**Kick-off: 800 W hot-swap power supply for our 1U rack server**

The server division needs a plug-in mains supply. Two sit side by side in each server and share the load. Either must carry it alone while a technician swaps the other from the aisle. We expect to build 100,000 a year at a works cost of about 45 euros.

**Electrical**
- 100-240 V mains in; 12 V within 5% at 65 A, plus 5 V standby at 4 A.
- Ride through 10 ms without mains at full load.
- A failed unit must not pull down its partner's output.
- IEC 62368-1; 6.4 mm creepage from mains to output.
- Cords have C13 plugs, 10 A, with bodies up to 30 x 20 mm.

**The bay (fixed)**
- Inside 76.8 mm wide and 41 mm high, with 1 mm steel walls. The seated unit's face is flush with the bay's front edge.
- A retaining slot in the left wall: front edge 9.5 mm behind the bay's front, 10 mm long, 31 to 40 mm above the floor.
- The rear socket takes a board edge 68 mm wide and 1.6 mm thick, its underside 5 mm above the floor and its end 339 mm behind the front. The edge needs a key slot 2 mm wide and 9 mm deep, 9 mm right of centre.
- In front, each unit may take up 80 mm of width and, cord and plug apart, 20 mm of depth.

**Use**
- Swap without tools. Release by one thumb, at most 15 N. The grip bears a 100 N pull.
- A 50 N tug on the cord must not unseat the unit.
- Mass at most 1.5 kg.
- Air comes from inside the server at up to 45 °C and leaves at the aisle, at most 20 K warmer. A 12 mm test finger must not reach moving blades.

**Means**
We assemble boards and do final assembly and test. Regular suppliers cover magnetics, moulding, machining, extrusion, casting, stamping, turning, plating, painting, die cutting, cable making and bare boards.

# The design

**1. What the brief comes down to**

- Mains current: 800 W out and up to 100 W lost at 100 V give 900/100 = 9 A, inside the 10 A of a C14 inlet.
- Air: I estimate 80 W loss at full load. At 15 K rise that needs 80/(1.1 × 1005 × 15) = 4.8 l/s. With 100 W lost at low mains, the same flow warms by 19 K.
- Forces: 100 N on the grip, 50 N on the cord, 15 N at the thumb.
- Height: 41 mm for everything.

**2. A 40 mm fan in a 41 mm bay**

The flow has to pass a crowded case, so I want the largest standard fan, 40 mm square, with two counter-rotating rotors (28 CFM free, 13 l/s). Sheet above and below it would make 40 + 2 × 0.91 = 41.8 mm, which does not enter the bay. A smaller fan gives away blade area just where pressure is needed.

So the fan stands in slots in the floor, from 0.2 to 40.2 mm, and a 0.15 mm film closes the opening above it. The case is 40.5 mm high.

The fan sits at the right of the face and the inlet at the left: 40 + 27.2 mm of bodies between panel flanges 72.4 mm apart. The rear grille has about 1,150 mm² open, 48% of its face. The front guard has about 890 mm², more than the fan's own 720 mm² annulus. Its square cells are 6.4 mm wide, and a 2.2 mm dome takes its bars from 3 to 5 mm off the rotor.

**3. A steel case in two lengths**

Steel at 0.91 mm is stiff enough when folded into channels, and it shields and earths. The case needs about 0.08 m² of sheet, or 0.57 kg. At 1.2 mm it would gain 0.18 kg and use up the mass limit. An extruded aluminium tube would be lighter, but needs machining for every opening. At 100,000 a year, dies running one coil thickness serve the cost aim better.

One long tray would save a joint, but fan, inlet, latch and handle would then be fitted at the end of a 330 mm trough. I make a separate 66 mm front frame, built up as a unit. It laps outside the base and takes four M3 screws.

The frame is 76 mm wide and the base only 74.2 mm, so the base has two embossed ribs in each wall, 76.3 mm across. They guide the case and lead the frame's edge into the bay.

The cover hooks on by four pegs in L-slots, slides 5 mm forward and takes four screws.

**4. Holding and releasing with one spring**

A thumbscrew is slow, and a pivoted lever needs a pivot and a separate spring. I use one strip of hard 301 stainless, 0.76 mm thick, riveted inside the left wall. A barb on it rises at 20° through a window and stands 1.7 mm out. The bay's edge rides up it, and its end drops into the slot. A tongue through the panel carries a moulded thumb tab.

- Release: the leaf is 8.9 mm wide, so EI = 190,000 × 0.326 = 62,000 N·mm². With the thumb 50 mm and the barb 33 mm from the root, the barb moves 0.34 mm per newton. It must move 2.1 mm including preload: about 6 N.
- End of travel: the panel's slot stops the tongue at about 12 N. The root then sees 12 × 50/0.857 = 700 MPa, below the roughly 1,000 MPa yield of hard strip. But at the first rivet hole 5.8 mm of width is left: 12 × 53/0.558 = 1,140 MPa if the rivet's clamp takes no share. The leaf must be widened there or stopped sooner.
- Cord tug: 50 N acts 2.25 mm off the leaf's middle and bends the barb at 112/0.56 = 200 MPa. The offset turns the barb outward, into the slot.

**5. A grip that folds away**

A fixed bar with 25 mm of finger room would stand over 28 mm out, and only 20 mm is allowed. So the handle hangs down on two rivets and swings forward; its bar then stands 25 mm from the face. Wave washers hold it where it is put.

It is die-cast zinc, which gives rounded edges and the raised seats round its pivots in one shot. At 100 N the bar, about 72 mm between arms and 3.3 mm in mean thickness, sees 1,800/17 = 105 MPa. Each ear takes 50 N at 1.95 mm from the eye's middle, about 110 MPa across its rivet hole. Both stay under yield. A pull at one end of the bar would nearly double the stress in one ear and bring it close to yield, so that case goes to test. DX51D has no guaranteed yield, so the frame needs a grade that has.

**6. Mains in front, 12 V at the socket**

The socket takes a board edge, so the main board itself ends in gold fingers. A separate edge card would add a set of joints carrying 65 A. The board runs from behind the inlet to the socket, and power flows one way along it: filter, rectifier, boost stage, bulk capacitor, transformer, 12 V rectifiers. It is FR4 with six layers of heavy copper.

Control and standby circuits stand upright on two cards, 28 and 29 mm high, because the floor area is used up.

- Ride-through: from 390 V down to 317 V, 470 µF gives 0.5 × 470e-6 × (390² − 317²) = 12.1 J. At 800/0.95 = 842 W drawn that is 14 ms. With 20% less capacitance, in the ripple's trough 9 V lower, just under 10 ms are left and none for ageing: the capacitor must grow.
- Failed partner: transistors in series with each output are to block reverse current. They, the 12 V rectifiers and the board's copper aren't in the model yet.
- Heat: five mains-side devices share an extruded aluminium comb, 112 mm long with six fins, on an insulating silicone pad. It has about 0.02 m² of surface. At an assumed 35 W/m²K and 34 W at low mains, 15 of them in the bridge, it runs 34/(35 × 0.02) = 49 K above the air.

**7. Mains 2 mm from earthed steel**

The board's edge is 2.2 mm from the base's wall, and the boost choke's top is 2 mm under the cover. I ask for 3 mm of air or a solid barrier. Toward the case, two 0.25 mm polycarbonate liners supply it, one under the board and up both walls, one under the cover. The bulk capacitor lies between two earthed board screws. Only 2 mm further forward, its can would end about 2.4 mm from the front screw's head, 0.6 mm short of what I ask. Where it lies, about 4 mm of air is left there, and about 4 mm between its leads and the rear screw's head. Before any unit goes on the mains, the insulation test must be passed. Fan and lamp leads pass the board's mains side in a 4 kV sleeve. In front of it the lamp's leads cross a mains lead a few millimetres away; the sleeve must be extended over them.

**8. How the pieces are made**

- Base, cover, frame, top plate: progressive dies, galvanised coil. The long pieces are punched from outside, so burrs lie inside.
- Panel: blanked, formed in one stroke, pierced, tumbled.
- Latch: progressive die; PC-ABS tab moulded over its tongue.
- Handle: cast, drilled, tumbled, plated. Pivot rivets: cold headed, by a supplier still to be found.
- Film, liners, pad: steel-rule die.
- Heat sink: extruded, sawn, drilled, tapped.
- Bought: fan, inlet, lamp, power components, screws, clinched fasteners.

**9. Order of assembly**

1. Screw the power devices to the sink; solder sink, cards and wound parts to the main board.
2. Clinch the earth stud into the frame. Rivet in panel and latch. Fit inlet, lamp, earth lug, fan, then handle.
3. Clinch eight standoffs into the base, lay in the liner, screw on the front unit.
4. Lay the lead sleeve, screw down the board, plug in the leads.
5. Lower the cover with its liner, slide it forward, screw it. Add top plate and film.
6. Test insulation, earth and load.

**10. Check against the brief**

| Target | Verdict |
|---|---|
| 12 V within 5% at 65 A; 5 V at 4 A | 12 V rectifiers still to be added; to be tested |
| 10 ms ride-through | 14 ms calculated, about 11 ms with a capacitor 20% low, just under 10 in the ripple's trough; capacitor must grow, then be tested |
| Failed unit isolated | blocking transistors still to be added; to be tested |
| Load shared by two units | no circuit for it yet; to be designed, then tested |
| IEC 62368-1, 6.4 mm creepage | layout rule; to be tested |
| C13 plug 30 x 20 | met; 1.1 mm to the handle's arm |
| Bay 76.8 x 41 | met: 76.3 over ribs and film, 40.5 high |
| Retaining slot | barb fits, its end 0.4 mm behind the front edge; hold with the unit pushed to the right to be tested |
| Socket | met: 68 wide, 1.6 thick, end at 339, underside at 5, key slot 2 x 9 at 9 right |
| Front space 80 x 20 | met: 77.6 over the ears, 16 deep at the tab |
| No tools, thumb at most 15 N | met by calculation: 6 N to release, 12 N at the stop |
| 100 N pull | met by calculation for a central pull; one-sided pull to be tested |
| 50 N cord tug | strength met by calculation; inlet snaps and latch hold to be tested |
| 1.5 kg | met: 1.3 kg estimated |
| Air at most 20 K warmer | 15 to 19 K estimated; to be tested |
| Test finger | to be tested |
| 45 euros | not costed, quotes needed before release; one coil thickness, embossed guides, a latch that is its own spring and fingers on the board serve it |

Weak spots still open:
- The barb's end is cut square to its slope. With the unit pushed to the right, the slot's edge holds its leading corner with only 0.3 mm in hand. It must be cut parallel to the face.
- The film lies level with the guide ribs, so it can rub on the bay. The ribs must stand higher.
- At 90 V the inlet has no current margin. Whether full load is due there must be asked of the server division.
- The resonant stage's trip and control loop depend on the transformer's real inductances, so the mains side must be proven on hardware first.

design.py (build123d, millimetres) builds the pieces and their assembly, and ends with product, the parts list, where each made piece names the folder of its shop programs. Its other words: bodies: what moves as one, the first standing still; joins: how the copies of a body hold; joints: a tree, each at 0 in the pose drawn; holds_by: the pair that keeps a setting, or hand, or load; stops: copies that meet at the end of a range; cables: drawn only; order: each copy with the way it comes from, and how far; show: about six seconds of the product at work; part_of: the larger machine; limbs: a latch, tab or flap that bends as part of its piece; yearly: how many are made in a year; spec: the ratings, loads, sizes and flows of such a product; tools: tool points with their payload. Part 1 of 2:

FILE: design.py
"""800 W 1U hot-swap server power module. The front face is y = 0, the card edge is at the rear."""
from math import cos, radians, sin, tan

from build123d import *


# Case
WIDTH, LENGTH, HEIGHT = 76, 330, 40.5
T = 0.91  # sheet, and the inside radius of its bends
BEND = 2 * T  # outside radius
FILM = 0.15
DECK = HEIGHT - T  # underside of cover and top plate
OUTER = WIDTH / 2  # the frame's walls, outside
INNER = OUTER - T  # the frame's walls inside, the base's outside
BAY = INNER - T  # the base's walls, inside
SEAM, GAP, RELIEF = 66, 0.2, 1.2
WINDOW_X, WINDOW_Y = -4.5, 58.5  # the opening over the fan
FLANGE_SLOT, BARREL_SLOT = (38.6, 4.3), 13  # the fan's flanges and barrel stand in slots of the floor, and shut them
FILM_Y, FILM_LAP = (T + 0.1, WINDOW_Y - GAP), 12
LAP_FRONT, LAP_Y, LAP_Z = 57.5, 61.5, (10, 29)  # the base's tongues inside the frame
RIB_Y, RIB_L, RIB_W, RIB_Z, RIB_H = (131, 263), 120, 5, 18, T + FILM
SKIRT, SKIRT_Z = 12, 33.5  # the cover's side flanges and the line of their screws and pegs
COVER_SCREW_Y, PEG_Y = (76, 312), (155, 235)
PEG, PEG_H, PEG_SLOT, PEG_RUN = 3, 0.5, 3.5, 5
VENTS, VENT_PITCH, VENT_W, VENT_REACH = 14, 4.9, 3.4, 5
VENT_ROWS, VENT_H, VENT_Z, GRILLE_Z = 4, 4.7, 21.6, 8  # the rear grille below its top row
REAR_LAND = 8  # the cover's full-width end, which lies on the walls
PLATE_SCREWS = [(-33, 51), (-9.6, 5)]
LUG = 5  # half width and overhang of the lugs under the top plate

# Screws and their seats
M3, M4, COLLAR = 3, 4, 1
CSK, CSK_HOLE, CSK_HEAD = 5.4, 4.3, 0.6
SMALL_HEAD = 5  # of the countersunk screws, which lie 0.2 under the sheet's face
PAN, PAN_H = 5.6, 2.4
CASE_SCREW, FAN_SCREW, FAN_THREAD, PAN_SCREW, DEVICE_SCREW = 4, 10, 3.9, 5, 10

# Front panel
PANEL_R = 0.4  # inside its bends: leaves the fan's flange and the clinch nut a flat seat
FAN, FAN_X, FAN_Z, FAN_PITCH = 40, 15.8, 20.2, 32
FAN_TOP = FAN_Z + FAN / 2
FAN_DEPTH, FAN_FLANGE, FAN_BORE, FAN_HUB, FAN_HOLE = 56, 3.5, 37.4, 22, 3.4  # two rotors in one frame
FAN_BARREL, FAN_RIB, FAN_STRUT, FAN_SHAFT, ROTOR, ROTOR_AT = 39.8, 6.2, 8, 3, 20, 15
DOME, DOME_H, DOME_SLOPE = 29, 2.2, 30
GRID, BAR, GUARD, GUARD_CORNER = 7.6, 1.2, 18.2, 28  # pitch, bar, half width, x + z of the cut corners
INLET_X, INLET_Z, INLET_CUT = -18.3, 16.3, (27.5, 20)
LAMP_X, LAMP_Z, LAMP_HOLE = -17.5, 33.2, 4.4
LAMP_BODY, LAMP_LEAD = 2.7, 4  # a 3 mm LED between dome and flange, and its cut leads
SLOT_X, SLOT_Z = (-34, -20), 37.5
WING_Y, WING_Z, WING_RIVET_Y = 12.5, 2.5, 7.5  # the panel's side flanges
WING_RIVETS = [(-1, 7.5), (-1, 20.5), (1, 7.5), (1, 33)]  # side and height
RIVET_HOLE, CLINCH = 3.1, 4.24  # the second takes the self-clinching nut

# Handle
PIVOT_Y, PIVOT_Z = -9, 20.5
EAR_R, EAR_STEP, EAR_ANGLE, EAR_ROOT = 5, 0.8, 20, 0.8
HANDLE_DEPTH, HANDLE_DROP, HANDLE_BAR, HANDLE_CORNER = 9.5, 19.5, 3.5, 5
ARM_OUT, ARM_IN, DRAFT = (38, 36.9), (34.4, 34.9), 2
WASHER_GAP, WAVE_FREE, WAVE_T = 0.5, 0.8, 0.25  # the wave washer: fitted and free height, strip
EYE, EYE_PAD = 2, 8.2  # set back for the rivet's head
SHOULDER, RIVET, RIVET_HEAD, RIVET_HEAD_H = 4, 3, 6, 0.5
EAR_CSK, RIVET_TAIL = 4.2, 0.3  # the rivet's seat in the ear, and what stands out before it is set
EAR_IN = INNER + EAR_STEP
EYE_OUT = EAR_IN - WASHER_GAP

# Latch
LEAF = 0.76
LEAF_R = 4 * LEAF
LEAF_Y, LEAF_Z, LEAF_TOP = (2.2, 57), (26.6, 35.5), 38.9  # inside the left wall
LEAF_NECK, LEAF_ROOT, LEAF_RIVET_Y, LEAF_RIVET_Z = 31.5, 43, (46, 53), 31
LEAF_FREE = 1  # degrees that the free leaf is set toward the wall
CATCH_Y, CATCH_Z, CATCH_OUT, CATCH_ANGLE = 10, (32.7, 38.5), 1.7, 20  # an upright barb: its free end, and how far that stands out of the wall
CATCH_RISE = T + CATCH_OUT
CATCH_ROOT = CATCH_Y + CATCH_RISE / tan(radians(CATCH_ANGLE))
CATCH_PLAY, LEAF_HEEL = 0.4, 8  # round the barb in its window; the rear edge of the flange that carries the tongue
TONGUE_X, TONGUE_Y, TONGUE_L, TONGUE_ANGLE = (-33, -25.8), -0.2, 7.5, 30
TAB_W, TAB_L, TAB_SHORT, TAB_T, TAB_START = 9.8, 13, 7, 3.4, 2.2
TONGUE_W, TAB_GRIP, TAB_KEY = TONGUE_X[1] - TONGUE_X[0], TONGUE_L - TAB_START, 2.5  # the tab is moulded on, through a hole

# Boards
BOARD_W, BOARD_Y, BOARD_T, STANDOFF, STANDOFF_D = 68, (68, 327), 1.6, 5, 5.4
BOARD_TOP = STANDOFF + BOARD_T
EDGE_END, EDGE_LEAD, KEY_X, KEY_W, KEY_L = 339, 2, 9, 2, 9
BOARD_SCREWS, BOARD_HOLE = [(-29, 73), (29, 73), (-29, 168), (29, 141), (-8, 232), (29, 231), (-29, 321), (29, 321)], 3.5
CONTROL, CONTROL_X, CONTROL_Y = (-25, 25, 28), 31.5, 173  # ends and height; back face; origin
STANDBY, STANDBY_X, STANDBY_Y = (-28, 38, 29), -30.5, 255
PITCH, PIN, PIN_HOLE, PIN_ROW = 2.54, 0.64, 1, 4  # the cards' angled headers
CONTROL_PINS, OUTPUT_PINS = ([(k - (n - 1) / 2) * PITCH for k in range(n)] for n in (12, 6))
STANDBY_PINS, STANDBY_ENDS = OUTPUT_PINS[:2] + OUTPUT_PINS[4:], (-19, 19)
MAINS_PLUG, FAN_PLUG, LAMP_PLUG = (-17.9, 74.5), (26.5, 296.5), (26.5, 310.3)  # pin 1 of each
MAINS_PITCH, PLUG_PITCH, MAINS_H, PLUG_H = 7.92, 2.5, 11, 7
EARTH, EARTH_STUD, LUG_T = (-20, 44), 10, 0.8
LINER, LINER_TOP, FLAP_Y, FLAP_Z = 0.25, 28, (82, 306), 25  # the cover liner's flap laps over the lower liner, beside the chokes and the standby card
SLEEVE, SLEEVE_BORE, SLEEVE_Y = 3.8, 3, (70, 291)  # for the fan's and lamp's leads, shut in by floor, wall, board and standoffs
SLEEVE_X, SLEEVE_Z = BAY - LINER - SLEEVE / 2, T + LINER + SLEEVE / 2
NOTCH_X, NOTCH_Y = 31, (294, 301)  # where these leads come up past the board

# Heat sink and the parts that are pieces of their own
SINK_X, SINK_Y, SINK_LIFT, SINK_H, SPINE, FINS, FIN, FIN_L = 6, (120, 232), 2.5, 27, 4.5, 6, 1.2, 13
FIN_PITCH = (SINK_H - FIN) / (FINS - 1)
DEVICE_Y, DEVICE_Z = (137, 163, 182, 201, 220), SINK_LIFT + FIN / 2 + 3.5 * FIN_PITCH  # the screws run out between two fins
PAD, PAD_HOLE, DEVICE_T, WASHER, SINK_PIN, SINK_PIN_L = 0.3, 3.2, 5, 0.5, 2, 5
DEVICE_X = SINK_X - PAD - DEVICE_T / 2
SINK_PINS = [(SINK_X + SPINE / 2, y) for y in (128, 229)]
LEAD, LEAD_HOLE, LEAD_OUT = 1.3, 1.6, 1.4
LEADS = {"line choke": [(10, -5), (10, 5), (-10, 5), (-10, -5)], "boost choke": [(0, -7), (0, 7)], "bulk": [(-5, 0), (5, 0)],
         "bridge": [(0, 12.5), (0, 2.5), (0, -5), (0, -12.5)], "switch": [(0, 5.45), (0, 0), (0, -5.45)], "diode": [(0, 5.45), (0, -5.45)],
         "transformer": [(-6, -15), (6, -15)] + [(3 * k, 15) for k in range(-5, 6)]}
POWER_PARTS = {"L1": ("line choke", -17, 105), "L2": ("line choke", -17, 132), "L3": ("boost choke", -18.5, 155),
               "C1": ("bulk", -18.5, 227), "T1": ("transformer", 14, 254),
               **{ref: (kind, DEVICE_X, y) for ref, kind, y in zip(("D1", "Q1", "D2", "Q2", "Q3"), ("bridge", "switch", "diode", "switch", "switch"), DEVICE_Y)}}

UP, DOWN = (Align.CENTER, Align.CENTER, Align.MIN), (Align.CENTER, Align.CENTER, Align.MAX)
SIDES = (-1, 1)


def seat(at, out):
    """The place of a screw or rivet: z points out of the work."""
    return Location(Plane(at, z_dir=out))


LAP_SEATS = [seat((s * OUTER, LAP_Y, z), (s, 0, 0)) for s in SIDES for z in LAP_Z]
WING_SEATS = [seat((s * OUTER, WING_RIVET_Y, z), (s, 0, 0)) for s, z in WING_RIVETS]
COVER_SEATS = [seat((s * INNER, y, SKIRT_Z), (s, 0, 0)) for s in SIDES for y in COVER_SCREW_Y]
PEG_SEATS = [seat((s * BAY, y, SKIRT_Z), (s, 0, 0)) for s in SIDES for y in PEG_Y]
RIB_SEATS = [Location(Plane((s * INNER, y, RIB_Z), (0, 1, 0), (s, 0, 0))) for s in SIDES for y in RIB_Y]
PLATE_SEATS = [seat((x, y, HEIGHT), (0, 0, 1)) for x, y in PLATE_SCREWS]
FAN_SEATS = [seat((FAN_X + a * FAN_PITCH / 2, 0, FAN_Z + b * FAN_PITCH / 2), (0, -1, 0)) for a in SIDES for b in SIDES]
LEAF_SEATS = [seat((-OUTER, y, LEAF_RIVET_Z), (-1, 0, 0)) for y in LEAF_RIVET_Y]
EAR_SEATS = [seat((s * (EAR_IN + T), PIVOT_Y, PIVOT_Z), (s, 0, 0)) for s in SIDES]
DOME_SEAT = seat((FAN_X, 0, FAN_Z), (0, -1, 0))
DEVICE_SEATS = [seat((SINK_X - PAD - DEVICE_T, y, BOARD_TOP + DEVICE_Z), (-1, 0, 0)) for y in DEVICE_Y]
CONTROL_PLACE = Location(Plane((CONTROL_X, CONTROL_Y, BOARD_TOP), (0, -1, 0), (-1, 0, 0)))
STANDBY_PLACE = Location(Plane((STANDBY_X, STANDBY_Y, BOARD_TOP), (0, 1, 0), (1, 0, 0)))
HEADERS = {"J5": (CONTROL_PLACE, CONTROL_PINS), "J6": (STANDBY_PLACE * Pos(STANDBY_ENDS[0], 0), STANDBY_PINS),
           "J7": (STANDBY_PLACE * Pos(STANDBY_ENDS[1], 0), OUTPUT_PINS)}
HEADER_HOLES = {ref: [tuple((place * Pos(u, 0, BOARD_T + PITCH / 2)).position)[:2] for u in pins] for ref, (place, pins) in HEADERS.items()}
INLET_PLACE, LAMP_PLACE = Location((INLET_X, 0, INLET_Z), (90, 0, 0)), Location((LAMP_X, 0, LAMP_Z), (90, 0, 0))
FAN_PLACE = Location((FAN_X, T, FAN_Z), (-90, 0, 0))
# the sloping part of the latch's tongue: origin on its top face, y toward the bend
TONGUE = Location((sum(TONGUE_X) / 2, TONGUE_Y, LEAF_TOP - LEAF - LEAF_R), (TONGUE_ANGLE, 0, 0)) * Pos(0, 0, LEAF + LEAF_R)
TAB_PLACE = TONGUE * Pos(0, -TAB_START, -LEAF / 2)


def span(u0, u1, v0, v1, mode=Mode.ADD):
    """A rectangle of the open sketch, by its edges."""
    with Locations(((u0 + u1) / 2, (v0 + v1) / 2)):
        Rectangle(abs(u1 - u0), abs(v1 - v0), mode=mode)


def block(x0, x1, y0, y1, z0, z1, mode=Mode.ADD):
    """A box of the open part, by its faces."""
    with Locations(((x0 + x1) / 2, (y0 + y1) / 2, (z0 + z1) / 2)):
        Box(abs(x1 - x0), abs(y1 - y0), abs(z1 - z0), mode=mode)


def folded(*corners, t=T, r=T):
    """The section of bent sheet, from the corners of its middle line."""
    points = [Vector(p) for p in corners]
    normals = [(b - a).normalized().rotate(Axis.Z, 90) for a, b in zip(points, points[1:])]
    joints = list(zip(points, normals[:1] + normals, normals + normals[-1:]))
    skin = [(p + (m + n) * (s * t / 2 / (1 + m.dot(n))), s * m.cross(n).Z) for s in SIDES for p, m, n in joints[::s]]
    with BuildSketch() as section:
        Polygon(*[p for p, _ in skin], align=None)
        for p, turn in skin:
            if abs(turn) > 0.01:
                fillet(section.vertices().sort_by_distance(p)[0], r if turn > 0 else r + t)
    return section.sketch


def across(y):
    """The x-z sketch plane at y; a negative extrusion runs toward the rear."""
    return Plane.XZ.offset(-y)


def countersinks(seats):
    with Locations(*seats):
        CounterSinkHole(CSK_HOLE / 2, CSK / 2, T, 90)


def collars(seats):
    """Drawn and tapped M3 collars in the sheet that lies under the screws' seats."""
    with Locations(*[s * Pos(0, 0, -T) for s in seats]):
        Cylinder((M3 + T) / 2, T + COLLAR, align=DOWN)
        Cylinder(M3 / 2, T + COLLAR, align=DOWN, mode=Mode.SUBTRACT)


def guide_rib():
    with BuildPart() as rib:
        with BuildSketch():
            SlotOverall(RIB_L + 2 * RIB_H, RIB_W + 2 * RIB_H)
        extrude(amount=RIB_H, taper=45)
    return rib.part


def make_base():
    x, end = INNER - T / 2, LENGTH - T - GAP
    with BuildPart() as base:
        with BuildSketch(across(LAP_FRONT)):
            add(folded((-x, DECK), (-x, T / 2), (x, T / 2), (x, DECK)))
        extrude(amount=LAP_FRONT - end)
        fillet(base.edges().filter_by(Axis.X).group_by(Axis.Z)[-1], 1.5)
        block(-OUTER, OUTER, 0, SEAM + GAP, 0, 3, Mode.SUBTRACT)  # room for the frame's floor
        with BuildSketch(Plane.YZ):  # L-slots for the cover's pegs
            for y in PEG_Y:
                with Locations((y + PEG_RUN / 2, SKIRT_Z)):
                    SlotCenterToCenter(PEG_RUN, PEG_SLOT)
                span(y + PEG_RUN - PEG_SLOT / 2, y + PEG_RUN + PEG_SLOT / 2, SKIRT_Z, HEIGHT)
        extrude(amount=OUTER, both=True, mode=Mode.SUBTRACT)
        with Locations(*RIB_SEATS):  # embossed
            add(guide_rib())
            with Locations((0, 0, -T)):
                add(guide_rib(), mode=Mode.SUBTRACT)
        with Locations(*BOARD_SCREWS):
            Hole(STANDOFF_D / 2, T)
        countersinks(COVER_SEATS)
        collars(LAP_SEATS)
    return base.part


def make_cover():
    x, z, land = BAY - T / 2, HEIGHT - T / 2, LENGTH - REAR_LAND
    with BuildPart() as cover:
        with BuildSketch(across(SEAM + GAP)):
            add(folded((-x, HEIGHT - SKIRT), (-x, z), (x, z), (x, HEIGHT - SKIRT)))
        extrude(amount=SEAM + GAP - land + RELIEF)
        block(BEND - BAY + 0.5, BAY - BEND - 0.5, land - RELIEF, land, DECK, HEIGHT)
        with BuildSketch(Plane.YZ):
            add(folded((land, z), (LENGTH - T / 2, z), (LENGTH - T / 2, GRILLE_Z)))
        extrude(amount=INNER, both=True)
        with BuildSketch(across(LENGTH)):  # the top row of vents runs through the bend
            with Locations((0, HEIGHT)):
                with GridLocations(VENT_PITCH, 0, VENTS, 1):
                    Rectangle(VENT_W, 2 * VENT_H + 2)
            with Locations((0, VENT_Z)):
                with GridLocations(VENT_PITCH, VENT_H + RELIEF + 0.2, VENTS, VENT_ROWS):
                    RectangleRounded(VENT_W, VENT_H, 0.5)
        extrude(amount=VENT_REACH, mode=Mode.SUBTRACT)
        collars(COVER_SEATS)
        with Locations(*PEG_SEATS):  # half-sheared pegs
            Cylinder(PEG / 2, PEG_H, align=UP)
            with Locations((0, 0, -T)):
                Cylinder(PEG / 2, PEG_H, align=UP, mode=Mode.SUBTRACT)
    return cover.part


def make_frame():
    x, (lug_x, lug_y) = OUTER - T / 2, PLATE_SCREWS[0]
    step_end = -EAR_ROOT - EAR_STEP / tan(radians(EAR_ANGLE))
    with BuildPart() as frame:
        with BuildSketch(Plane.XZ):
            add(folded((-x, HEIGHT), (-x, T / 2), (x, T / 2), (x, HEIGHT)))
        extrude(amount=-SEAM)
        block(-OUTER, OUTER, 0, BEND + GAP, 0, BEND + 0.5, Mode.SUBTRACT)  # the panel and its corners pass the floor
        with BuildSketch() as slots:
            with Locations((FAN_X, T + FAN_DEPTH / 2)):
                Rectangle(BARREL_SLOT, FAN_DEPTH)
                with GridLocations(0, FAN_DEPTH - FAN_FLANGE, 1, 2):
                    Rectangle(*FLANGE_SLOT)
            fillet(slots.vertices(), 0.5)
        extrude(amount=T, mode=Mode.SUBTRACT)
        block(0, OUTER, 0, WINDOW_Y, DECK, HEIGHT, Mode.SUBTRACT)  # the film wraps this edge
        block(-OUTER, 0, lug_y - LUG - RELIEF, lug_y + LUG + RELIEF, DECK - BEND - 0.5, HEIGHT, Mode.SUBTRACT)
        with BuildSketch(across(lug_y)):
            add(folded((-x, DECK - 2 * BEND), (-x, DECK - T / 2), (lug_x + LUG, DECK - T / 2)))
        extrude(amount=LUG, both=True)
        with BuildSketch(Plane.YZ) as window:  # for the latch's barb
            span(CATCH_Y - 2 * CATCH_PLAY, CATCH_ROOT + 2 * CATCH_PLAY, CATCH_Z[0] - CATCH_PLAY, CATCH_Z[1] + CATCH_PLAY)
            fillet(window.vertices(), 0.5)
        extrude(amount=-OUTER, mode=Mode.SUBTRACT)
        with BuildSketch(Plane.XY.offset(PIVOT_Z)):  # ears, stepped outward
            add(folded((x, 1), (x, -EAR_ROOT), (x + EAR_STEP, step_end), (x + EAR_STEP, PIVOT_Y)))
            mirror(about=Plane.YZ)
        extrude(amount=EAR_R, both=True)
        with Locations(*EAR_SEATS):
            Cylinder(EAR_R, T, align=DOWN)
        with Locations(EARTH):
            Hole(M4 / 2, T)
        countersinks(LAP_SEATS + WING_SEATS + LEAF_SEATS)
        with Locations(*EAR_SEATS):
            CounterSinkHole(RIVET_HOLE / 2, EAR_CSK / 2, T, 90)
        collars(PLATE_SEATS[:1])
    return frame.part


def dome(depth):
    """The guard's dome, or the same shape `depth` under its skin."""
    slope = radians(DOME_SLOPE)
    top = DOME / 2 - depth * tan(slope / 2)
    with BuildPart() as boss:
        with Locations((0, 0, -depth)):
            Cone(top + DOME_H / tan(slope), top, DOME_H, align=UP)
    return boss.part


def panel_openings():
    """The fan guard's 21 cells, the inlet's cut-out and the lamp's hole, in x and z."""
    square = 1.5 * GRID
    with BuildSketch() as guard:
        Rectangle(2 * GUARD, 2 * GUARD)
        chamfer(guard.vertices(), 2 * GUARD - GUARD_CORNER)
        for turn in (0, 90):
            with Locations(Rot(0, 0, turn)):
                with GridLocations(GRID, 0, 2, 1):
                    Rectangle(BAR, 2 * GUARD, mode=Mode.SUBTRACT)
                with GridLocations(2 * square, 0, 2, 1):
                    Rectangle(BAR, 2 * square + BAR, mode=Mode.SUBTRACT)
        with PolarLocations(square * 2**0.5, 4, 45):
            Rectangle(GUARD, 1.5 * BAR, align=(Align.MIN, Align.CENTER), mode=Mode.SUBTRACT)
    with BuildSketch() as openings:
        with Locations((FAN_X, FAN_Z)):
            add(guard.sketch)
        with Locations((INLET_X, INLET_Z)):
            RectangleRounded(*INLET_CUT, 1.5)
        with Locations((LAMP_X, LAMP_Z)):
            Circle(LAMP_HOLE / 2)
    return openings.sketch


def make_panel():
    x, (lug_x, lug_y), low = INNER - T / 2, PLATE_SCREWS[1], DECK - BEND - 0.3
    with BuildPart() as panel:
        with BuildSketch(Plane.XY.offset(2 * GAP)):
            add(folded((-x, WING_Y), (-x, T / 2), (x, T / 2), (x, WING_Y), r=PANEL_R))
        extrude(amount=DECK - 3 * GAP)
        block(WINDOW_X + GAP, INNER - BEND, 0, T, low, FAN_TOP)
        block(-OUTER, OUTER, BEND, WING_Y, 0, WING_Z, Mode.SUBTRACT)  # over the frame's floor
        block(-OUTER, 0, BEND, WING_Y, LEAF_Z[0] - 1, HEIGHT, Mode.SUBTRACT)  # under the latch
        block(*SLOT_X, 0, T, SLOT_Z, HEIGHT, Mode.SUBTRACT)
        block(lug_x - LUG - RELIEF, lug_x + LUG + RELIEF, 0, T, low, HEIGHT, Mode.SUBTRACT)
        with BuildSketch(Plane.YZ.offset(lug_x)):
            add(folded((T / 2, low), (T / 2, DECK - T / 2), (lug_y + LUG, DECK - T / 2), r=PANEL_R))
        extrude(amount=LUG, both=True)
        with Locations(DOME_SEAT):  # the guard stands off the blades
            add(dome(0))
            add(dome(T), mode=Mode.SUBTRACT)
        with BuildSketch(Plane.XZ):
            add(panel_openings())
        extrude(amount=DOME_H + T, both=True, mode=Mode.SUBTRACT)
        countersinks(FAN_SEATS)
        with Locations(*WING_SEATS):
            Hole(RIVET_HOLE / 2, 2 * T)
        with Locations(PLATE_SEATS[1]):
            Hole(CLINCH / 2, 2 * T)
    return panel.part

def make_top_plate():
    edge = INNER - 0.1
    with BuildPart() as plate:
        with BuildSketch(Plane.XY.offset(DECK)) as outline:
            span(-edge, edge, 0, SEAM)
            span(WINDOW_X, edge, 0, WINDOW_Y, Mode.SUBTRACT)
            fillet(outline.vertices().group_by(Axis.Y)[0], 1.5)
            fillet(outline.vertices().filter_by_position(Axis.Y, WINDOW_Y - 1, SEAM + 1), 0.5)
        extrude(amount=T)
        countersinks(PLATE_SEATS)
    return plate.part


def make_fan_film():
    x, z = OUTER + FILM / 2, FAN_TOP + FILM / 2
    with BuildPart() as film:
        with BuildSketch(across(FILM_Y[0])):
            add(folded((WINDOW_X + GAP, z), (x, z), (x, HEIGHT - FILM_LAP), t=FILM, r=0.6))
        extrude(amount=FILM_Y[0] - FILM_Y[1])
    return film.part


def make_liner():
    x, z = BAY - LINER / 2, T + LINER / 2
    with BuildPart() as liner:
        with BuildSketch(across(SEAM + 0.5)):
            add(folded((-x, LINER_TOP), (-x, z), (x, z), (x, LINER_TOP), t=LINER, r=1))
        extrude(amount=SEAM + 0.5 - BOARD_Y[1] - 2)
        with Locations(*BOARD_SCREWS):
            Hole(STANDOFF_D / 2 + 0.3, 2 * T)
    return liner.part


def make_cover_liner():
    """Between the mains parts and the earthed cover."""
    x, z, flat = BAY - T - LINER / 2, DECK - LINER / 2, BOARD_W / 2
    with BuildPart() as liner:
        with BuildSketch(across(FLAP_Y[0])):
            add(folded((-x, FLAP_Z), (-x, z), (flat, z), t=LINER, r=0.7))
        extrude(amount=FLAP_Y[0] - FLAP_Y[1])
        block(-flat, flat, BOARD_Y[0], FLAP_Y[0], DECK - LINER, DECK)
    return liner.part


def make_handle(drilled=True):
    """About the pivot's axis, hanging down."""
    r, floor, eyes = HANDLE_DEPTH / 2, -HANDLE_DROP, [seat((s * EYE_OUT, 0, 0), (s, 0, 0)) for s in SIDES]
    back = EYE_OUT - EYE + 0.15
    half = [(ARM_OUT[0], floor), (ARM_OUT[1], r + 1), (back, r + 1), (back, -r), (ARM_IN[1], -r - 2), (ARM_IN[0], floor + HANDLE_BAR)]
    with BuildPart() as handle:
        with BuildSketch(Plane.XZ) as bow:
            Polygon(*half, *[(-x, z) for x, z in reversed(half)], align=None)
            fillet(bow.vertices().group_by(Axis.Y)[0], HANDLE_CORNER)
            fillet(bow.vertices().filter_by_position(Axis.Y, floor + HANDLE_BAR - 0.1, floor + HANDLE_BAR + 0.1), 1)
        extrude(amount=r, dir=(0, -1, 0))
        draft(handle.faces().filter_by(Plane.XZ, reverse=True), Plane.XZ, DRAFT)
        with BuildSketch(Plane.YZ):
            span(-2 * r, 2 * r, 0, 2 * r)
            Circle(r, mode=Mode.SUBTRACT)
        extrude(amount=WIDTH, both=True, mode=Mode.SUBTRACT)
        fillet(handle.faces().sort_by(Axis.Y)[0].edges().filter_by(lambda e: e.center().Z < -0.1), 0.5)
        with Locations(*eyes):  # seats for washer and rivet
            Cylinder(EYE_PAD / 2, EYE, align=DOWN)
        split(bisect_by=Plane.XZ)
        draft(handle.faces().filter_by(Plane.YZ), Plane.XZ, 0.6)
        mirror(about=Plane.XZ)
        if drilled:
            with Locations(*eyes):
                Hole(SHOULDER / 2 + 0.05, EYE + 1)
    return handle.part


def make_latch():
    x, z = -INNER + LEAF / 2, LEAF_TOP - LEAF / 2
    slope, root = radians(TONGUE_ANGLE), CATCH_ROOT + 2
    knee = TONGUE_Y - (LEAF_R + LEAF / 2) * tan(slope / 2)
    run = TONGUE_L + TONGUE_Y - knee
    with BuildPart() as latch:
        with BuildSketch(Plane.YZ.offset(-INNER)):
            with BuildLine():
                Polyline((LEAF_Y[0], LEAF_Z[0]), (LEAF_Y[1], LEAF_Z[0]), (LEAF_Y[1], LEAF_Z[1]), (root + 8, LEAF_Z[1]),
                         (root + 2, CATCH_Z[1]), (root, CATCH_Z[1]), (root, LEAF_NECK), (LEAF_Y[0], LEAF_NECK), close=True)
            make_face()
            with Locations(*[(y, LEAF_RIVET_Z) for y in LEAF_RIVET_Y]):
                Circle(RIVET / 2 + 0.05, mode=Mode.SUBTRACT)
        extrude(amount=LEAF)
        with BuildSketch(across(LEAF_Y[0])):
            add(folded((x, LEAF_NECK), (x, z), (TONGUE_X[1], z), t=LEAF, r=LEAF_R))
        extrude(amount=LEAF_Y[0] - LEAF_HEEL)
        with BuildSketch(Plane.XY.offset(CATCH_Z[0])):  # the bay's edge rides up the barb from the rear, and drops in front of its end
            add(folded((x, root), (x, CATCH_ROOT), (x - CATCH_RISE, CATCH_Y), t=LEAF, r=LEAF_R))
        extrude(amount=CATCH_Z[1] - CATCH_Z[0])
        with BuildSketch(Plane.YZ.offset(TONGUE_X[0])):
            add(folded((LEAF_Y[0], z), (knee, z), (knee - run * cos(slope), z - run * sin(slope)), t=LEAF, r=LEAF_R))
        extrude(amount=TONGUE_W)
        with Locations(TAB_PLACE * Pos(0, -TAB_GRIP / 2)):
            Cylinder(TAB_KEY / 2, 2 * LEAF, mode=Mode.SUBTRACT)
    return latch.part


def make_tab():
    """About the tongue's middle plane, from its rear face toward -y."""
    w = TAB_W / 2
    with BuildPart() as tab:
        with BuildSketch() as outline:
            with BuildLine():
                Polyline((0.8, -TAB_L), (w - 0.2, -TAB_L), (w, 0), (-w, 0), (0.1 - w, -TAB_SHORT))
                thumb = RadiusArc((0.1 - w, -TAB_SHORT), (0.8, -TAB_L), 20)
            make_face()
            fillet(outline.vertices().group_by(Axis.Y)[0], 2)
        extrude(amount=TAB_T / 2)
        draft(tab.faces().filter_by(Plane.XY, reverse=True), Plane.XY, DRAFT)
        fillet(tab.faces().sort_by(Axis.Z)[-1].edges(), 0.5)
        with Locations(*[thumb @ f for f in (0.15, 0.35, 0.55)]):  # grip ribs
            Cone(0.45, 0.35, TAB_T / 2 - 0.5, align=UP)
        mirror(about=Plane.XY)
        block(-TONGUE_W / 2, TONGUE_W / 2, 0, -TAB_GRIP, -LEAF / 2, LEAF / 2, Mode.SUBTRACT)
        with Locations((0, -TAB_GRIP / 2)):
            Cylinder(TAB_KEY / 2, LEAF)
    return tab.part


def rivet_profile(is_set):
    """Shoulder rivet; z = 0 is the ear's outside, where its tail is spread into the countersink."""
    under, neck, head = -(T + WASHER_GAP + EYE), RIVET / 2, RIVET_HEAD / 2
    tail = [(neck, neck - EAR_CSK / 2), (EAR_CSK / 2, 0), (0, 0)] if is_set else [(neck, RIVET_TAIL), (0, RIVET_TAIL)]
    return [(0, under - RIVET_HEAD_H), (head - 0.3, under - RIVET_HEAD_H), (head, under - 0.3), (head, under),
            (SHOULDER / 2, under), (SHOULDER / 2, -T), (neck, -T), *tail]


def make_pivot_rivet(is_set=True):
    with BuildPart() as rivet:
        with BuildSketch(Plane.XZ):
            Polygon(*rivet_profile(is_set), align=None)
        revolve(axis=Axis.Z)
    return rivet.part


def make_sink():
    """Extruded comb; z = 0 is the board's top."""
    with BuildPart() as sink:
        with BuildSketch(across(SINK_Y[0])):
            add(sink_section())
        extrude(amount=SINK_Y[0] - SINK_Y[1])
        with Locations(*[seat((SINK_X, y, DEVICE_Z), (-1, 0, 0)) for y in DEVICE_Y]):
            Hole(M3 / 2, SPINE)
        with Locations(*[seat((x, y, SINK_LIFT), (0, 0, -1)) for x, y in SINK_PINS]):
            Hole(SINK_PIN / 2, SINK_PIN_L + 1)
    return sink.part


def sink_section():
    with BuildSketch() as section:
        span(SINK_X, SINK_X + SPINE, SINK_LIFT, SINK_LIFT + SINK_H)
        with Locations((SINK_X + SPINE + FIN_L / 2, SINK_LIFT + SINK_H / 2)):
            with GridLocations(0, FIN_PITCH, 1, FINS):
                Rectangle(FIN_L, FIN)
        fillet(section.vertices(), 0.5)
    return section.sketch


def make_pad():
    """Insulating pad between the sink and its devices."""
    with BuildPart() as pad:
        with BuildSketch(Plane.YZ.offset(SINK_X)):
            span(*SINK_Y, SINK_LIFT, SINK_LIFT + SINK_H + 1)
            fillet(vertices(), 1)
            with Locations(*[(y, DEVICE_Z) for y in DEVICE_Y]):
                Circle(PAD_HOLE / 2, mode=Mode.SUBTRACT)
        extrude(amount=-PAD)
    return pad.part


def board_outline():
    w, k, front, end = BOARD_W / 2, KEY_W / 2, BOARD_Y[0], EDGE_END
    notch = [(w, NOTCH_Y[0] - 1), (NOTCH_X, NOTCH_Y[0] + 1), (NOTCH_X, NOTCH_Y[1] - 1), (w, NOTCH_Y[1] + 1)]
    key = [(k + 0.5, end), (k, end - 1), (k, end - KEY_L + 0.5), (k - 0.5, end - KEY_L)]
    key += [(-u, y) for u, y in reversed(key)]
    return [(w, front), *notch, (w, end - EDGE_LEAD), (w - EDGE_LEAD, end), *[(KEY_X + u, y) for u, y in key],
            (EDGE_LEAD - w, end), (-w, end - EDGE_LEAD), (-w, front)]


def make_main_board():
    with BuildPart() as board:
        with BuildSketch():
            Polygon(*board_outline(), align=None)
            for d, spots in ((BOARD_HOLE, BOARD_SCREWS), (LEAD_HOLE, SINK_PINS), (PIN_HOLE, sum(HEADER_HOLES.values(), [])),
                             (LEAD_HOLE, [(x + u, y + v) for kind, x, y in POWER_PARTS.values() for u, v in LEADS[kind]])):
                with Locations(*spots):
                    Circle(d / 2, mode=Mode.SUBTRACT)
        extrude(amount=BOARD_T)
    return board.part


def make_card(size, pins):
    """An upright board: x along it, y up from its lower edge."""
    with BuildPart() as card:
        with BuildSketch():
            span(*size[:2], 0, size[2])
            with Locations(*[(u, PIN_ROW) for u in pins]):
                Circle(PIN_HOLE / 2, mode=Mode.SUBTRACT)
        extrude(amount=BOARD_T)
    return card.part


def make_control_board():
    return make_card(CONTROL, CONTROL_PINS)


def make_standby_board():
    return make_card(STANDBY, [end + u for end, pins in zip(STANDBY_ENDS, (STANDBY_PINS, OUTPUT_PINS)) for u in pins])


# Bought parts


def cross_recess(z, d):
    with Locations((0, 0, z)):
        for turn in (0, 90):
            with Locations(Rot(0, 0, turn)):
                Wedge(0.8, 1.6, 0.7, 0.4 - d / 2, 0, 0.4 + d / 2, 0.7, rotation=(90, 0, 0), align=(Align.CENTER, Align.MAX, Align.CENTER), mode=Mode.SUBTRACT)


def make_flat_screw(d, length):
    """Countersunk cross-head screw with a small, undercut head, which ends inside the sheet; z = 0 is the sheet's face."""
    top = (SMALL_HEAD - CSK) / 2
    with BuildPart() as screw:
        with Locations((0, 0, top)):
            Cone(SMALL_HEAD / 2 - CSK_HEAD, SMALL_HEAD / 2, CSK_HEAD, align=DOWN)
            Cylinder(d / 2, length + top, align=DOWN)
        cross_recess(top, 3)
    return screw.part


def make_inlet():
    """IEC 60320 C14: the flange's back is z = 0, the earth pin lies toward -y."""
    flange, deep, behind, (w, h) = 3, 17, 16, INLET_CUT
    with BuildPart() as inlet:
        with BuildSketch():
            RectangleRounded(31, 24, 1.5)
        extrude(amount=flange)
        fillet(inlet.edges().group_by(Axis.Z)[-1], 0.5)
        with BuildSketch():
            RectangleRounded(w - 0.3, h - 0.3, 1.8)
        extrude(amount=-behind)
        with BuildSketch(Plane.XY.offset(flange)) as recess:
            Rectangle(24.4, 16.4)
            chamfer(recess.vertices().group_by(Axis.Y)[0], 4.5)
            fillet(recess.vertices().group_by(Axis.Y)[-1], 2.5)
        extrude(amount=-deep, mode=Mode.SUBTRACT)
        for x, y, pin in ((-7, 2, 12.5), (7, 2, 12.5), (0, -2, 15.5)):
            block(x - 1, x + 1, y - 2, y + 2, flange - deep, flange - deep + pin)
            block(x - 0.4, x + 0.4, y - 3.15, y + 3.15, -behind, -behind - 8)  # 6.3 tab
        with BuildSketch(Plane.YZ):  # snaps
            Polygon((h / 2 - 0.5, -1), (h / 2 - 0.5, -7), (h / 2 + 0.6, -1), align=None)
            mirror(about=Plane.YZ)
        extrude(amount=4, both=True)
    return inlet.part


def make_bezel():
    with BuildPart() as bezel:
        Cone(2.8, 2.4, 1, align=UP)
        Cylinder(LAMP_HOLE / 2 - 0.05, LAMP_BODY, align=DOWN)
        with Locations((0, 0, -1)):
            Cone(LAMP_HOLE / 2 - 0.05, LAMP_HOLE / 2 + 0.3, LAMP_BODY - 1, align=DOWN)  # barb
        Hole(1.5)
    return bezel.part


def make_pan_screw(length):
    with BuildPart() as screw:
        Cylinder(PAN / 2, PAN_H, align=UP)
        fillet(screw.edges().group_by(Axis.Z)[-1], 1.2)
        Cylinder(M3 / 2, length, align=DOWN)
        cross_recess(PAN_H, 3)
    return screw.part


def make_flat_rivet(grip):
    """Countersunk rivet as set."""
    with BuildPart() as rivet:
        Cone(CSK / 2 - CSK_HEAD, CSK / 2, CSK_HEAD, align=DOWN)
        Cylinder(RIVET / 2, grip, align=DOWN)
        with Locations((0, 0, -grip)):
            Cone(RIVET * 0.65, RIVET * 0.75, 0.5, align=DOWN)
    return rivet.part


def make_ring(bore, outside, thick):
    with BuildPart() as ring:
        Cylinder(outside / 2, thick, align=UP)
        Hole(bore / 2)
    return ring.part


def make_wave_washer():
    """At its free height: its crest lies on z = 0, its rim reaches into what it presses on."""
    with BuildPart() as washer:
        with BuildSketch(Plane.XZ):
            with BuildLine():
                for z in (0, -WAVE_T):
                    SagittaArc((-4.1, z + WAVE_T - WAVE_FREE), (4.1, z + WAVE_T - WAVE_FREE), WAVE_FREE - WAVE_T)
                for x in (-4.1, 4.1):
                    Line((x, -WAVE_FREE), (x, WAVE_T - WAVE_FREE))
            make_face()
        extrude(amount=5, both=True)
        Cylinder(4, 2, mode=Mode.INTERSECT)
        Cylinder(2.15, 2, mode=Mode.SUBTRACT)
    return washer.part


def make_standoff():
    with BuildPart() as standoff:
        Cylinder(STANDOFF_D / 2, STANDOFF, align=UP)
        Cylinder(STANDOFF_D / 2 + 0.04, 0.6, align=UP)  # the hexagon head that is sunk in the sheet
        Hole(M3 / 2)
    return standoff.part


def make_clinch_nut():
    with BuildPart() as nut:
        Cylinder(2.8, 1.5, align=UP)
        Cylinder(CLINCH / 2 + 0.04, 0.76, align=DOWN)  # its teeth and undercut
        Hole(M3 / 2)
    return nut.part


def make_earth_stud():
    with BuildPart() as stud:
        Cylinder(M4 / 2, EARTH_STUD, align=UP)
        Cylinder(M4 / 2 + 0.04, T, align=UP)  # the ribbed head that is sunk in the sheet
    return stud.part


def make_lock_nut():
    """ISO 10511, M4."""
    with BuildPart() as nut:
        with BuildSketch():
            RegularPolygon(7 / 2, 6, major_radius=False)
        extrude(amount=2.9)
        Cylinder(3.3, 5, align=UP)
        Hole(M4 / 2)
    return nut.part


def make_earth_lug():
    with BuildPart() as lug:
        add(make_ring(4.3, 8, LUG_T))
        block(-1.4, 1.4, -7.5, -3, 0, LUG_T)
        with Locations(seat((0, -6.5, 1.65), (0, -1, 0))):
            Cylinder(1.65, 6, align=UP)
    return lug.part


def make_lamp():
    with BuildPart() as lamp:
        Cylinder(1.5, LAMP_BODY, align=DOWN)
        Sphere(1.5)
        with Locations((0, 0, -LAMP_BODY)):
            Cylinder(1.9, 1, align=DOWN)
        for s in SIDES:
            block(s, s * 1.5, -0.25, 0.25, -LAMP_BODY - 1 - LAMP_LEAD, -LAMP_BODY - 1)
    return lamp.part


def make_fan_frame():
    """40 mm fan, holes on a 32 mm square; z runs from the outlet to the rear."""
    with BuildPart() as frame:
        with BuildSketch(Plane.XY, Plane.XY.offset(FAN_DEPTH - FAN_FLANGE)):
            RectangleRounded(FAN, FAN, 3)
        extrude(amount=FAN_FLANGE)
        with Locations((0, 0, FAN_DEPTH / 2)):
            Cylinder(FAN_BARREL / 2, FAN_DEPTH)
            with GridLocations(FAN_PITCH, FAN_PITCH, 2, 2):  # closed corners, into which the screws form their thread
                Cylinder(FAN_RIB / 2, FAN_DEPTH)
                Hole(FAN_HOLE / 2)
            Cylinder(FAN_BORE / 2, FAN_DEPTH, mode=Mode.SUBTRACT)
            Cylinder(FAN_HUB / 2, FAN_STRUT)  # carries both motors
            with PolarLocations(FAN_BORE / 2 - 4.5, 4, 45):
                Box(10, 1.5, FAN_STRUT)
            Cylinder(FAN_SHAFT / 2, FAN_DEPTH - 8)
    return frame.part


def make_fan_rotor(blades, hand):
    """About its middle; the two rotors turn opposite ways."""
    with BuildPart() as blade:
        with BuildSketch(Plane.YZ):
            SlotOverall(ROTOR - 1, 0.9, rotation=90 + hand * 32)
        extrude(amount=FAN_BORE / 2)
        Cylinder(FAN_BORE / 2 - 0.5, ROTOR, mode=Mode.INTERSECT)
    with BuildPart() as rotor:
        Cylinder(FAN_HUB / 2, ROTOR)
        fillet(rotor.edges().filter_by(GeomType.CIRCLE), 1)
        with PolarLocations(0, blades):
            add(blade.part)
        Cylinder(FAN_SHAFT / 2 + 0.03, ROTOR, mode=Mode.SUBTRACT)
    return rotor.part


def leads(kind, top):
    """A part's leads, from `top` down through the board."""
    with Locations(*[(u, v, top) for u, v in LEADS[kind]]):
        Cylinder(LEAD / 2, top + BOARD_T + LEAD_OUT, align=DOWN)


def make_choke(kind, outside, bore, wide):
    """A wound ring, upright on a base plate, its bore along the air's way."""
    with BuildPart() as choke:
        with Locations(seat((0, 0, 1 + outside / 2), (0, 1, 0))):
            Cylinder(outside / 2, wide)
            Cylinder(bore / 2, wide, mode=Mode.SUBTRACT)
        fillet(choke.edges().filter_by(GeomType.CIRCLE), 3)
        Box(24, wide, 1.5, align=UP)
        leads(kind, 1)
    return choke.part


def make_bulk_capacitor():
    """30 x 50, lying; its leads are bent down behind it."""
    with BuildPart() as can:
        with Locations(seat((0, -3, 15), (0, -1, 0))):
            Cylinder(15, 50, align=UP)
        fillet(can.edges().filter_by(GeomType.CIRCLE), 1)
        leads("bulk", 15)
        for u, _ in LEADS["bulk"]:
            block(u - 0.8, u + 0.8, -3, 0.8, 14.2, 15.8)
    return can.part


def make_device(kind, wide, below, above):
    """A flat power package; below and above: its body's reach from the screw hole."""
    with BuildPart() as device:
        block(-DEVICE_T / 2, DEVICE_T / 2, -wide / 2, wide / 2, DEVICE_Z - below, DEVICE_Z + above)
        with Locations(seat((0, 0, DEVICE_Z), (1, 0, 0))):
            Cylinder(1.75, DEVICE_T, mode=Mode.SUBTRACT)
        leads(kind, DEVICE_Z - below)
    return device.part


def make_transformer():
    """PQ35 core round an upright winding, on a pin plate."""
    with BuildPart() as transformer:
        Box(34, 34, 2, align=UP)
        block(-17.5, 17.5, -13, 13, 2, 27)
        block(-14.5, 14.5, -13, 13, 6.5, 22.5, Mode.SUBTRACT)
        with Locations((0, 0, 6.5)):
            Cylinder(14, 16, align=UP)
        leads("transformer", 1)
    return transformer.part


def make_sink_pin():
    with BuildPart() as pin:
        Cylinder(1.6, SINK_LIFT, align=UP)
        Cylinder(SINK_PIN / 2 + 0.04, SINK_LIFT + SINK_PIN_L, align=UP)  # over its knurl
        Cylinder(LEAD / 2, BOARD_T + LEAD_OUT, align=DOWN)
    return pin.part


def make_header(pins):
    """Angled 2.54 mm header, in its card's coordinates."""
    row, half = BOARD_T + PITCH / 2, PIN / 2
    with BuildPart() as header:
        block(pins[0] - PITCH / 2, pins[-1] + PITCH / 2, 0, PITCH, BOARD_T, BOARD_T + PITCH)
        for u in pins:
            block(u - half, u + half, -BOARD_T - LEAD_OUT, PIN_ROW + half, row - half, row + half)
            block(u - half, u + half, PIN_ROW - half, PIN_ROW + half, -1, row)
    return header.part


def on_board(ref):
    return Location((*POWER_PARTS[ref][1:], BOARD_TOP))


if __name__ == "__main__":
    case_screw, fan_screw = make_flat_screw(M3, CASE_SCREW), make_flat_screw(FAN_THREAD, FAN_SCREW)
    pan_screw, device_screw = make_pan_screw(PAN_SCREW), make_pan_screw(DEVICE_SCREW)
    panel_rivet, latch_rivet, pivot_rivet = make_flat_rivet(2 * T), make_flat_rivet(T + LEAF), make_pivot_rivet()
    standoff, wave_washer, device_washer = make_standoff(), make_wave_washer(), make_ring(3.2, 7, WASHER)
    line_choke, switch, sink_pin = make_choke("line choke", 26, 10, 14), make_device("switch", 15.9, 14.6, 6.2), make_sink_pin()
    assembly = Compound(children=[
        Location() * make_base(),  # Base-1
        Location() * make_cover(),  # Cover-1
        Location() * make_frame(),  # Front frame-1
        Location() * make_panel(),  # Front panel-1
        Location() * make_top_plate(),  # Top plate-1
        Location() * make_fan_film(),  # Fan film-1
        Location() * make_liner(),  # Insulating liner-1
        Location() * make_cover_liner(),  # Cover liner-1

        Location((0, PIVOT_Y, PIVOT_Z)) * make_handle(),  # Handle-1
        *[place * pivot_rivet for place in EAR_SEATS],  # Pivot rivet
        *[place * Pos(0, 0, -T) * wave_washer for place in EAR_SEATS],  # Wave washer
        Location() * make_latch(),  # Latch spring-1
        TAB_PLACE * make_tab(),  # Thumb tab-1
        *[place * latch_rivet for place in LEAF_SEATS],  # Latch rivet
        *[place * panel_rivet for place in WING_SEATS],  # Panel rivet
        seat((*PLATE_SCREWS[1], DECK - T), (0, 0, -1)) * make_clinch_nut(),  # Clinch nut-1
        *[place * case_screw for place in PLATE_SEATS + COVER_SEATS + LAP_SEATS],  # Case screw
        INLET_PLACE * make_inlet(),  # Mains inlet-1
        LAMP_PLACE * make_bezel(),  # Lamp bezel-1
        LAMP_PLACE * make_lamp(),  # Status LED-1
        FAN_PLACE * make_fan_frame(),  # Fan frame-1
        FAN_PLACE * Pos(0, 0, FAN_DEPTH / 2 - ROTOR_AT) * make_fan_rotor(5, 1),  # Outlet rotor-1
        FAN_PLACE * Pos(0, 0, FAN_DEPTH / 2 + ROTOR_AT) * make_fan_rotor(7, -1),  # Inlet rotor-1
        *[place * fan_screw for place in FAN_SEATS],  # Fan screw
        *[Location((x, y, 0)) * standoff for x, y in BOARD_SCREWS],  # Standoff
        *[Location((x, y, BOARD_TOP)) * pan_screw for x, y in BOARD_SCREWS],  # Board screw
        Location((*EARTH, 0)) * make_earth_stud(),  # Earth stud-1
        Location((*EARTH, T)) * make_ring(4.3, 8, WASHER),  # Toothed washer-1
        Location((*EARTH, T + WASHER)) * make_earth_lug(),  # Earth lug-1
        Location((*EARTH, T + WASHER + LUG_T)) * make_lock_nut(),  # Earth nut-1
        seat((SLEEVE_X, SLEEVE_Y[0], SLEEVE_Z), (0, 1, 0)) * make_ring(SLEEVE_BORE, SLEEVE, SLEEVE_Y[1] - SLEEVE_Y[0]),  # Lead sleeve-1
        Location((0, 0, STANDOFF)) * make_main_board(),  # Main board-1
        CONTROL_PLACE * make_control_board(),  # Control board-1
        CONTROL_PLACE * make_header(CONTROL_PINS),  # Control header-1
        STANDBY_PLACE * make_standby_board(),  # Standby board-1
        HEADERS["J6"][0] * make_header(STANDBY_PINS),  # Standby header-1
        HEADERS["J7"][0] * make_header(OUTPUT_PINS),  # Output header-1
        *[on_board(ref) * line_choke for ref in ("L1", "L2")],  # Line choke
        on_board("L3") * make_choke("boost choke", 30, 10, 19),  # Boost choke-1
        on_board("C1") * make_bulk_capacitor(),  # Bulk capacitor-1
        on_board("T1") * make_transformer(),  # Main transformer-1
        on_board("D1") * make_device("bridge", 30, 11, 9),  # Bridge rectifier-1
        on_board("D2") * make_device("diode", 15.9, 14.6, 6.2),  # Boost diode-1
        *[on_board(ref) * switch for ref in ("Q1", "Q2", "Q3")],  # Primary MOSFET
        *[place * device_washer for place in DEVICE_SEATS],  # Device washer
        *[place * Pos(0, 0, WASHER) * device_screw for place in DEVICE_SEATS],  # Device screw
        Location((0, 0, BOARD_TOP)) * make_sink(),  # Primary heat sink-1
        Location((0, 0, BOARD_TOP)) * make_pad(),  # Primary thermal pad-1
        *[Location((x, y, BOARD_TOP)) * sink_pin for x, y in SINK_PINS],  # Sink pin
    ])


def copies(name, first, last):
    return [f"{name}-{n}" for n in range(first, last + 1)]


def put(names, way, travel):
    return {"put": names if isinstance(names, list) else [names], "from": way, "travel": travel}


def made(folder, material, finish, **more):
    return {"folder": folder, "material": material, "finish": finish, **more}


def bought(name, material, finish, grams, **more):
    return {"bought": name, "material": material, "finish": finish, "grams": grams, **more}


def thread(male, start, end, d=M3, pitch=0.5):
    return [{"male": male, "d": d, "pitch": pitch, "from": [0, 0, start], "to": [0, 0, end]}]


def wire(d, finish, *points):
    """A lead through the points, on the case."""
    ways = [(Vector(b) - Vector(a)).normalized() for a, b in zip(points[:1] + points, points[1:] + points[-1:])]
    return {"d": d, "finish": finish, "through": [["case", list(p), list(way)] for p, way in zip(points, ways)]}


LEFT, RIGHT, FRONT, REAR, TOP, BELOW = [-1, 0, 0], [1, 0, 0], [0, -1, 0], [0, 1, 0], [0, 0, 1], [0, 0, -1]
SHEET = "galvanised steel DX51D", "zinc steel"
FAN_UNIT = "counter-rotating fan 40 x 56 12 V 14 W 28 CFM 700 Pa"  # speed-controlled; runs from 7 V
PRIMARY_DEVICES = ["Bridge rectifier-1", "Boost diode-1", *copies("Primary MOSFET", 1, 3)]
WOUND = ["Line choke-1", "Line choke-2", "Boost choke-1", "Bulk capacitor-1", "Main transformer-1"]
CARD_HEADERS = {"Control header-1": "Control board-1", "Standby header-1": "Standby board-1", "Output header-1": "Standby board-1"}
TAB_Y = 23  # the inlet's solder tabs
MAINS_LEADS = [wire(2.2, f"{colour} plastic", (INLET_X + s * 7, TAB_Y, INLET_Z + 2), (INLET_X + s * 7, 40, INLET_Z + 4), (x, MAINS_PLUG[1] - 8, 26),
                    (x, MAINS_PLUG[1], BOARD_TOP + MAINS_H + 3), (x, MAINS_PLUG[1], BOARD_TOP + MAINS_H - 1))
               for colour, s, x in (("blue", -1, MAINS_PLUG[0]), ("brown", 1, MAINS_PLUG[0] + MAINS_PITCH))]
EARTH_LEAD = wire(2.2, "green plastic", (INLET_X, TAB_Y, INLET_Z - 2), (INLET_X, TAB_Y + 3, INLET_Z - 4),
                  (EARTH[0], EARTH[1] - 16, 5), (EARTH[0], EARTH[1] - 12, T + WASHER + 1.65))


def board_lead(colour, start, place, plug, pin):
    """A thin lead from `start`, through the sleeve at one of six places, up the board's notch and down into a plug."""
    u, v, y = cos(radians(60 * place)), sin(radians(60 * place)), plug[1] + pin * PLUG_PITCH
    inside = [(SLEEVE_X + u, end + step, SLEEVE_Z + v) for end in SLEEVE_Y for step in (-2, 0, 2)]
    rise = [(SLEEVE_X - 0.5 + u, sum(NOTCH_Y) / 2 - v, z) for z in (STANDOFF, BOARD_TOP + PLUG_H)]
    return wire(1, f"{colour} plastic", *start, *inside, *rise, (plug[0] + 2, y, 20), (plug[0], y, BOARD_TOP + PLUG_H - 1))


FAN_LEADS = [board_lead(colour, [(FAN_X + 9 + 1.1 * n, y, 3) for y in (T + FAN_DEPTH - 0.5, WINDOW_Y + 1)], n, FAN_PLUG, n)
             for n, colour in enumerate(("black", "red", "yellow", "blue"))]
LAMP_LEADS = [board_lead(colour, [(LAMP_X + s * 1.25, LAMP_BODY + LAMP_LEAD, LAMP_Z), (LAMP_X + s * 1.25, 14, LAMP_Z), (-7 + s / 2, 40, 28), (-7 + s / 2, 56, 5),
                                  *[(x, SEAM - 2 - s / 2, T + 0.5) for x in (-2, 4, 20, 26)]], 4 + n, LAMP_PLUG, n)
              for n, (colour, s) in enumerate((("red", -1), ("black", 1)))]

product = {
    "name": "800 W 1U hot-swap server power supply",
    "yearly": 100000,
    "part_of": "rack server",
    "pieces": {
        "Base": made("base", *SHEET),
        "Cover": made("cover", *SHEET),
        "Front frame": made("frame", *SHEET),
        "Front panel": made("panel", *SHEET),
        "Top plate": made("top_plate", *SHEET),
        "Fan film": made("fan_film", "PC V0", "black plastic", flexible=True),
        "Insulating liner": made("liner", "PC V0", "black plastic", flexible=True),
        "Cover liner": made("cover_liner", "PC V0", "black plastic", flexible=True),
        "Handle": made("handle", "zinc", "satin nickel"),
        "Pivot rivet": made("pivot_rivet", "cold-heading steel C10C", "zinc steel", set=True),
        "Latch spring": made("latch", "stainless spring steel 301", "stainless steel", flexible=True),
        "Thumb tab": made("tab", "PC-ABS V0", "#8a4650 plastic"),
        "Main board": made("main_board", "FR4", "green"),
        "Control board": made("control_board", "FR4", "green"),
        "Standby board": made("standby_board", "FR4", "green"),
        "Primary heat sink": made("primary_sink", "aluminium 6063-T6", "aluminium"),
        "Primary thermal pad": made("primary_pad", "silicone", "grey rubber"),
        "Wave washer": bought("wave washer 4.3 x 8 x 0.25, 0.8 high free, 25 N at 0.5", "spring steel", "stainless steel", 0.07, flexible=True),
        "Latch rivet": bought("countersunk semi-tubular rivet 3 x 3.5", "steel", "zinc steel", 0.18, set=True),
        "Panel rivet": bought("countersunk semi-tubular rivet 3 x 3.5", "steel", "zinc steel", 0.18, set=True),
        "Clinch nut": bought("compact self-clinching nut M3 for 0.8 mm sheet, body 5.6", "steel", "zinc steel", 0.3, threads=thread(False, 1.5, -0.76)),
        "Standoff": bought("self-clinching standoff M3 x 5, barrel 5.4, for sheet from 0.63 mm", "steel", "zinc steel", 0.6, threads=thread(False, STANDOFF, 0)),
        "Case screw": bought("countersunk cross-head screw M3 x 4, small undercut head 5 x 0.6, locking patch", "steel", "nickel", 0.3,
                             threads=thread(True, -T, -CASE_SCREW)),
        "Fan screw": bought("thread-forming countersunk fan screw 3.9 x 10, small undercut head 5 x 0.6", "steel", "nickel", 0.8,
                            threads=thread(True, -T, -FAN_SCREW, FAN_THREAD, -1.3)),
        "Board screw": bought("pan head screw ISO 7045 M3 x 5, locking patch", "steel", "zinc steel", 0.6, threads=thread(True, 0, -PAN_SCREW)),
        "Earth stud": bought("self-clinching stud M4 x 10 for thin sheet", "steel", "zinc steel", 1, threads=thread(True, EARTH_STUD, T + WASHER, M4, 0.7)),
        "Earth nut": {"bought": "ISO10511 M4"},
        "Device screw": {"bought": f"ISO7045 M3x{DEVICE_SCREW}"},
        "Device washer": {"bought": "DIN137 M3"},  # keeps the clamp as the pad settles
        "Earth lug": bought("crimp ring terminal M4, 0.5-1.5 mm2", "copper, tinned", "tin", 0.7),
        "Toothed washer": bought("toothed lock washer DIN 6798 A 4.3", "spring steel", "zinc steel", 0.14),
        "Lead sleeve": bought("glass-fibre insulating sleeve 3 x 0.4, 4 kV, flame retardant", "coated glass fibre", "black plastic", 1.5),
        "Mains inlet": bought("IEC appliance inlet C14, 10 A 250 V, snap-in, 1 mm panel", "PA6 V0", "black plastic", 11),
        "Lamp bezel": bought("snap-in LED bezel 3 mm", "PA6", "black plastic", 0.1),
        "Status LED": bought("LED 3 mm green 2 V 10 mA", "epoxy", "#55705a plastic", 0.2),
        "Fan frame": bought(FAN_UNIT, "PBT-GF30 V0", "black plastic", 50),
        "Outlet rotor": bought(FAN_UNIT, "PBT-GF30 V0", "black plastic", 18),
        "Inlet rotor": bought(FAN_UNIT, "PBT-GF30 V0", "black plastic", 18),
        "Control header": bought("angled pin header 1 x 12, 2.54 mm", "brass in PBT", "black plastic", 1),
